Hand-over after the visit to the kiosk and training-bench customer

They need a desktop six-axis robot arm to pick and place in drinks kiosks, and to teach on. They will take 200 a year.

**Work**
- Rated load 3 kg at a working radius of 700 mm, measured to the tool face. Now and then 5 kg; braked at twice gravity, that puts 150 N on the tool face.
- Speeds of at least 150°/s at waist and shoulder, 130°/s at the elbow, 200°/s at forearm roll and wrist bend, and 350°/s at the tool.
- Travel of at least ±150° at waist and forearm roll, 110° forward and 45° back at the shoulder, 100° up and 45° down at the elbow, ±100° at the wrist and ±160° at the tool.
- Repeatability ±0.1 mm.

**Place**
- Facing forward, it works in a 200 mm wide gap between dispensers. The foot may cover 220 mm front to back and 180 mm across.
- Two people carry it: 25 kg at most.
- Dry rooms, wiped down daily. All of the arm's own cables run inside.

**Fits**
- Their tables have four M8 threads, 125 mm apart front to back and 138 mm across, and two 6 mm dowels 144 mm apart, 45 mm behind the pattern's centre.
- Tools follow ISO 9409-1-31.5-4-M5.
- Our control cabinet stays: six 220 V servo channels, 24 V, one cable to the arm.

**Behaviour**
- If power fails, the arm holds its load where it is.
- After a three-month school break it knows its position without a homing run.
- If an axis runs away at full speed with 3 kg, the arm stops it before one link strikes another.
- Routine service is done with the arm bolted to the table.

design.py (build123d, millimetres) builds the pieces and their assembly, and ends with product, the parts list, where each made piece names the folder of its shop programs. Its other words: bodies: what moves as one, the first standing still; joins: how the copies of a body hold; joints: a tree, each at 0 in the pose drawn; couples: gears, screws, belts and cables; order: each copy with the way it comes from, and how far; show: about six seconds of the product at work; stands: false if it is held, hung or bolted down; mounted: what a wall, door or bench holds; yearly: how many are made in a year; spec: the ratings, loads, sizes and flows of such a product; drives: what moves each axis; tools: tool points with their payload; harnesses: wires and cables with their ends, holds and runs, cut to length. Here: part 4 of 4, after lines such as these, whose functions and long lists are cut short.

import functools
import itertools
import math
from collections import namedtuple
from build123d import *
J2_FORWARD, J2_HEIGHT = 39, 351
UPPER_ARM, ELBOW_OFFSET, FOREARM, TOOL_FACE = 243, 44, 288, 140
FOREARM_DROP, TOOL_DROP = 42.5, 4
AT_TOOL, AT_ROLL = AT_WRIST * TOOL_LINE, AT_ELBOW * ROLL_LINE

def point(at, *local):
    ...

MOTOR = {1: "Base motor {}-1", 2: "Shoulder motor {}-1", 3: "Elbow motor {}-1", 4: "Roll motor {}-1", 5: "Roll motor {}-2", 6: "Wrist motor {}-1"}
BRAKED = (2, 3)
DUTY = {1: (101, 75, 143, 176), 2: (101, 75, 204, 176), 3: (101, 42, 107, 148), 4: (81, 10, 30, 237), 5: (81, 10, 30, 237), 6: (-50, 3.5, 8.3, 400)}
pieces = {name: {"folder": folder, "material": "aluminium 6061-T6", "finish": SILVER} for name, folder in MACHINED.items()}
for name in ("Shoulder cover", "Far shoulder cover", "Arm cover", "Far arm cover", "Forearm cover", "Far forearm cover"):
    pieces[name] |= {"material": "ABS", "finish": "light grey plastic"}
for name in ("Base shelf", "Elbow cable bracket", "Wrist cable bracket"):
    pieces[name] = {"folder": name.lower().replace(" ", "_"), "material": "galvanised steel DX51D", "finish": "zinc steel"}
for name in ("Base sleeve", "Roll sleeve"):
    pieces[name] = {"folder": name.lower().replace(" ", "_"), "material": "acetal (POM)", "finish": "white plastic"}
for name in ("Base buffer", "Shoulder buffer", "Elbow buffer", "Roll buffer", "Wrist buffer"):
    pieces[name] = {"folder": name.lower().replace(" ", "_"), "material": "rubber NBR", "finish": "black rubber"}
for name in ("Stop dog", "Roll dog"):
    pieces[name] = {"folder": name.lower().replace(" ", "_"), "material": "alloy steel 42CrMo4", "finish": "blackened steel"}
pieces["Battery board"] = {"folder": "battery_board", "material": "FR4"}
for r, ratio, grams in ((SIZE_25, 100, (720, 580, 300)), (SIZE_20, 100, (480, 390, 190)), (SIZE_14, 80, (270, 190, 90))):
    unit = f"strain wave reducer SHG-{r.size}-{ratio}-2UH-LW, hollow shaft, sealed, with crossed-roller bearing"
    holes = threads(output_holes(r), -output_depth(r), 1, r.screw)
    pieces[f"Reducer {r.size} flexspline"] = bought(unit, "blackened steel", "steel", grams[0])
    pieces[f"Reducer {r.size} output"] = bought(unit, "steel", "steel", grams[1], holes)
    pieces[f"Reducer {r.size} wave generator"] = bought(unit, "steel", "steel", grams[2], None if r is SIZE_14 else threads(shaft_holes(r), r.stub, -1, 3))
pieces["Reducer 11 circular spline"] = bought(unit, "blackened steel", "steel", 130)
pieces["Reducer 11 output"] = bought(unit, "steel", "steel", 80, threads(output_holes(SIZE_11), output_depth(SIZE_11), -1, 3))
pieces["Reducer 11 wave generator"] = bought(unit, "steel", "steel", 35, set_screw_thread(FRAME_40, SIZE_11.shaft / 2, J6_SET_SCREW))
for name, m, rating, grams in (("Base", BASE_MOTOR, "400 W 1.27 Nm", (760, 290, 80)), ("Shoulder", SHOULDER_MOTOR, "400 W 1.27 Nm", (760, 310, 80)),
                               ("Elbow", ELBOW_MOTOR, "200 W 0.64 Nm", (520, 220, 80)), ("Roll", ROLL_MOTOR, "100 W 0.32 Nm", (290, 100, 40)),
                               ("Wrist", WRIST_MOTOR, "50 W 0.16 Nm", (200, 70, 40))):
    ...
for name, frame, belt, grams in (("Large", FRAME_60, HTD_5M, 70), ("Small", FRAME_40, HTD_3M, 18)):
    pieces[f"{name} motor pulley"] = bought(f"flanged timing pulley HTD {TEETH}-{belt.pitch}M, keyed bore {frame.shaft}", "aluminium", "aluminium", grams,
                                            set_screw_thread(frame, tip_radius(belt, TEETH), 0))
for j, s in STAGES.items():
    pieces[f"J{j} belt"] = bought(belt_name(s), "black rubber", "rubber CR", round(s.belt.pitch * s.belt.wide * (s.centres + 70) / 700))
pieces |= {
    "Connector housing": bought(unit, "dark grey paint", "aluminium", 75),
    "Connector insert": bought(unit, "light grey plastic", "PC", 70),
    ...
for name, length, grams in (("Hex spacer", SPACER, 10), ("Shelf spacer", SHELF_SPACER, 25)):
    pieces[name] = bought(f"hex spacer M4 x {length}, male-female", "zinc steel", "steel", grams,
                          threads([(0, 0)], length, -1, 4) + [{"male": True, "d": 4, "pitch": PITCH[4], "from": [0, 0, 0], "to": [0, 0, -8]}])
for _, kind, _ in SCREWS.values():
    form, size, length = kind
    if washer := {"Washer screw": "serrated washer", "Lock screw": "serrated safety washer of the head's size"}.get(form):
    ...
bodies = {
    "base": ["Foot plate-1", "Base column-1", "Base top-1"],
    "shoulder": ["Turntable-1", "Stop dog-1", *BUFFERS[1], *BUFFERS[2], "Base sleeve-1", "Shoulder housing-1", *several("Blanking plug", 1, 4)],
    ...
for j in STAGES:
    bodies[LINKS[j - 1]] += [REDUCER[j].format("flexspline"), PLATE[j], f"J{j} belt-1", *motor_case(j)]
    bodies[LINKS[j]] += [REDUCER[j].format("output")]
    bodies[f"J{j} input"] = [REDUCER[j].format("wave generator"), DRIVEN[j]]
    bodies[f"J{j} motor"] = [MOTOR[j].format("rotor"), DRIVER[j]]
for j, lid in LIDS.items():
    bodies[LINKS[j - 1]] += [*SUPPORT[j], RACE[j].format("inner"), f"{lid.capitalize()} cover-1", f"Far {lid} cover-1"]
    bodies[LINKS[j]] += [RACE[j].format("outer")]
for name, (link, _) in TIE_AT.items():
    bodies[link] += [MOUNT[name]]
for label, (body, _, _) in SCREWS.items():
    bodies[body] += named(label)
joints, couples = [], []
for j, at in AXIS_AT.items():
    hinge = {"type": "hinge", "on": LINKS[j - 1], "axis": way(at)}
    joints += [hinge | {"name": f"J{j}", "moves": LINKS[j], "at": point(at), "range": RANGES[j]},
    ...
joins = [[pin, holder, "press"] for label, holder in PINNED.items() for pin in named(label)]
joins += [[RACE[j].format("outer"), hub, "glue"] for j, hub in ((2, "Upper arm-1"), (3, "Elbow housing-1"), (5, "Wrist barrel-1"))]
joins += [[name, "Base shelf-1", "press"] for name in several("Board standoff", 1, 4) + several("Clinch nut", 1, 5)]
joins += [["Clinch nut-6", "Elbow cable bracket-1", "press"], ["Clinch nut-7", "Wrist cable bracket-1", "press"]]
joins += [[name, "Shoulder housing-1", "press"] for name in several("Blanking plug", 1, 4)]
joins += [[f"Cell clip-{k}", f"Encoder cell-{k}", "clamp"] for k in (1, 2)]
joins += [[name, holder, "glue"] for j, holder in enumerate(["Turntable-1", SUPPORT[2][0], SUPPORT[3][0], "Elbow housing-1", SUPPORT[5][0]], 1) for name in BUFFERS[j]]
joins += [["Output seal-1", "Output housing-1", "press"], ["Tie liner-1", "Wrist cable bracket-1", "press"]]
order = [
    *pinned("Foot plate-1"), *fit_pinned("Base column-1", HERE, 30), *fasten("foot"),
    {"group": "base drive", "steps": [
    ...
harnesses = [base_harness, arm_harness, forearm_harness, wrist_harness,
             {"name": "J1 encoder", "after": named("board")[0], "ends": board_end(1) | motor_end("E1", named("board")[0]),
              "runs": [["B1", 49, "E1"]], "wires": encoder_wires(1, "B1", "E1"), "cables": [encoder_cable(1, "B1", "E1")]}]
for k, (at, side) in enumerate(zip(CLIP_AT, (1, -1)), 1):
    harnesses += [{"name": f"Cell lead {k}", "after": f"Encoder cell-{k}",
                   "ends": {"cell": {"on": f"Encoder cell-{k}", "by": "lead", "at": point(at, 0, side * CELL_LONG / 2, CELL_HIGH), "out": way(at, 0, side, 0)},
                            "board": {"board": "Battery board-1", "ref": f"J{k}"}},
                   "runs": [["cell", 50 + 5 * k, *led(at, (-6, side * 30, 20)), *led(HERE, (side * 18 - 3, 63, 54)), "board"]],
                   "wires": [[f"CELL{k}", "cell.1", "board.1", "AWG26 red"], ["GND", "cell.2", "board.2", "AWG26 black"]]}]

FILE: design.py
def pose(turn, reach, height, roll=0, twist=0, tilt=90):
    """Joint values that bring the wrist centre to this reach and height, with the tool tilted below level."""
    dx, dz, arm = reach - J2_FORWARD, height - J2_HEIGHT, math.hypot(FOREARM, ELBOW_OFFSET)
    span = math.hypot(dx, dz)
    lean = 90 - math.degrees(math.atan2(dz, dx) + math.acos((UPPER_ARM ** 2 + span ** 2 - arm ** 2) / (2 * UPPER_ARM * span)))
    bend = 90 - math.degrees(math.acos((UPPER_ARM ** 2 + arm ** 2 - span ** 2) / (2 * UPPER_ARM * arm)) - math.atan2(ELBOW_OFFSET, FOREARM))
    values = (turn, lean, bend - FOREARM_DROP, roll, tilt - lean - bend + FOREARM_DROP - TOOL_DROP, twist)
    return {f"J{k + 1}": round(v, 1) for k, v in enumerate(values)}


product = {
    "name": "Desktop six-axis robot arm",
    "yearly": 200,
    "pieces": pieces,
    "bodies": bodies,
    "joins": joins,
    "joints": joints,
    "couples": couples,
    "drives": [{"joint": f"J{j}", "by": [MOTOR[j].format("stator"), MOTOR[j].format("rotor")], "rated": rated, "peak": peak, "speed": speed, "brake": j in BRAKED}
               for j, (_, rated, peak, speed) in DUTY.items()],
    "tools": [{"on": "Tool flange-1", "at": point(AT_TOOL, 0, 0, TOOL_FACE), "payload_kg": 3}],
    "harnesses": harnesses,
    "order": order,
    "show": [{"move": pose(-90, 400, 330), "seconds": 1.1}, {"move": pose(-90, 400, 180), "seconds": 0.5}, {"move": pose(-90, 400, 330), "seconds": 0.5},
             {"move": pose(0, 270, 760, 90, 180, 45), "seconds": 1.2}, {"move": pose(30, 270, 760, -90, -90, 45), "seconds": 1.2},
             {"move": pose(90, 450, 330, twist=-90), "seconds": 1.2}, {"move": pose(90, 450, 180, twist=-90), "seconds": 0.5},
             {"move": {f"J{j}": 0 for j in DUTY}, "seconds": 1.2}],
    "stands": False,
    "mounted": ["Foot plate-1"],
    # The load is the largest payload, 5 kg, braked at twice gravity.
    "spec": {"grams": 25000, "volts": 220, "mates": [["Tool flange-1", "PCD 31.5"]],
             "loads": [{"on": "Tool flange-1", "newtons": 150, "way": [0, 0, -1], "at": point(AT_TOOL, 0, 0, TOOL_FACE)}]},
}
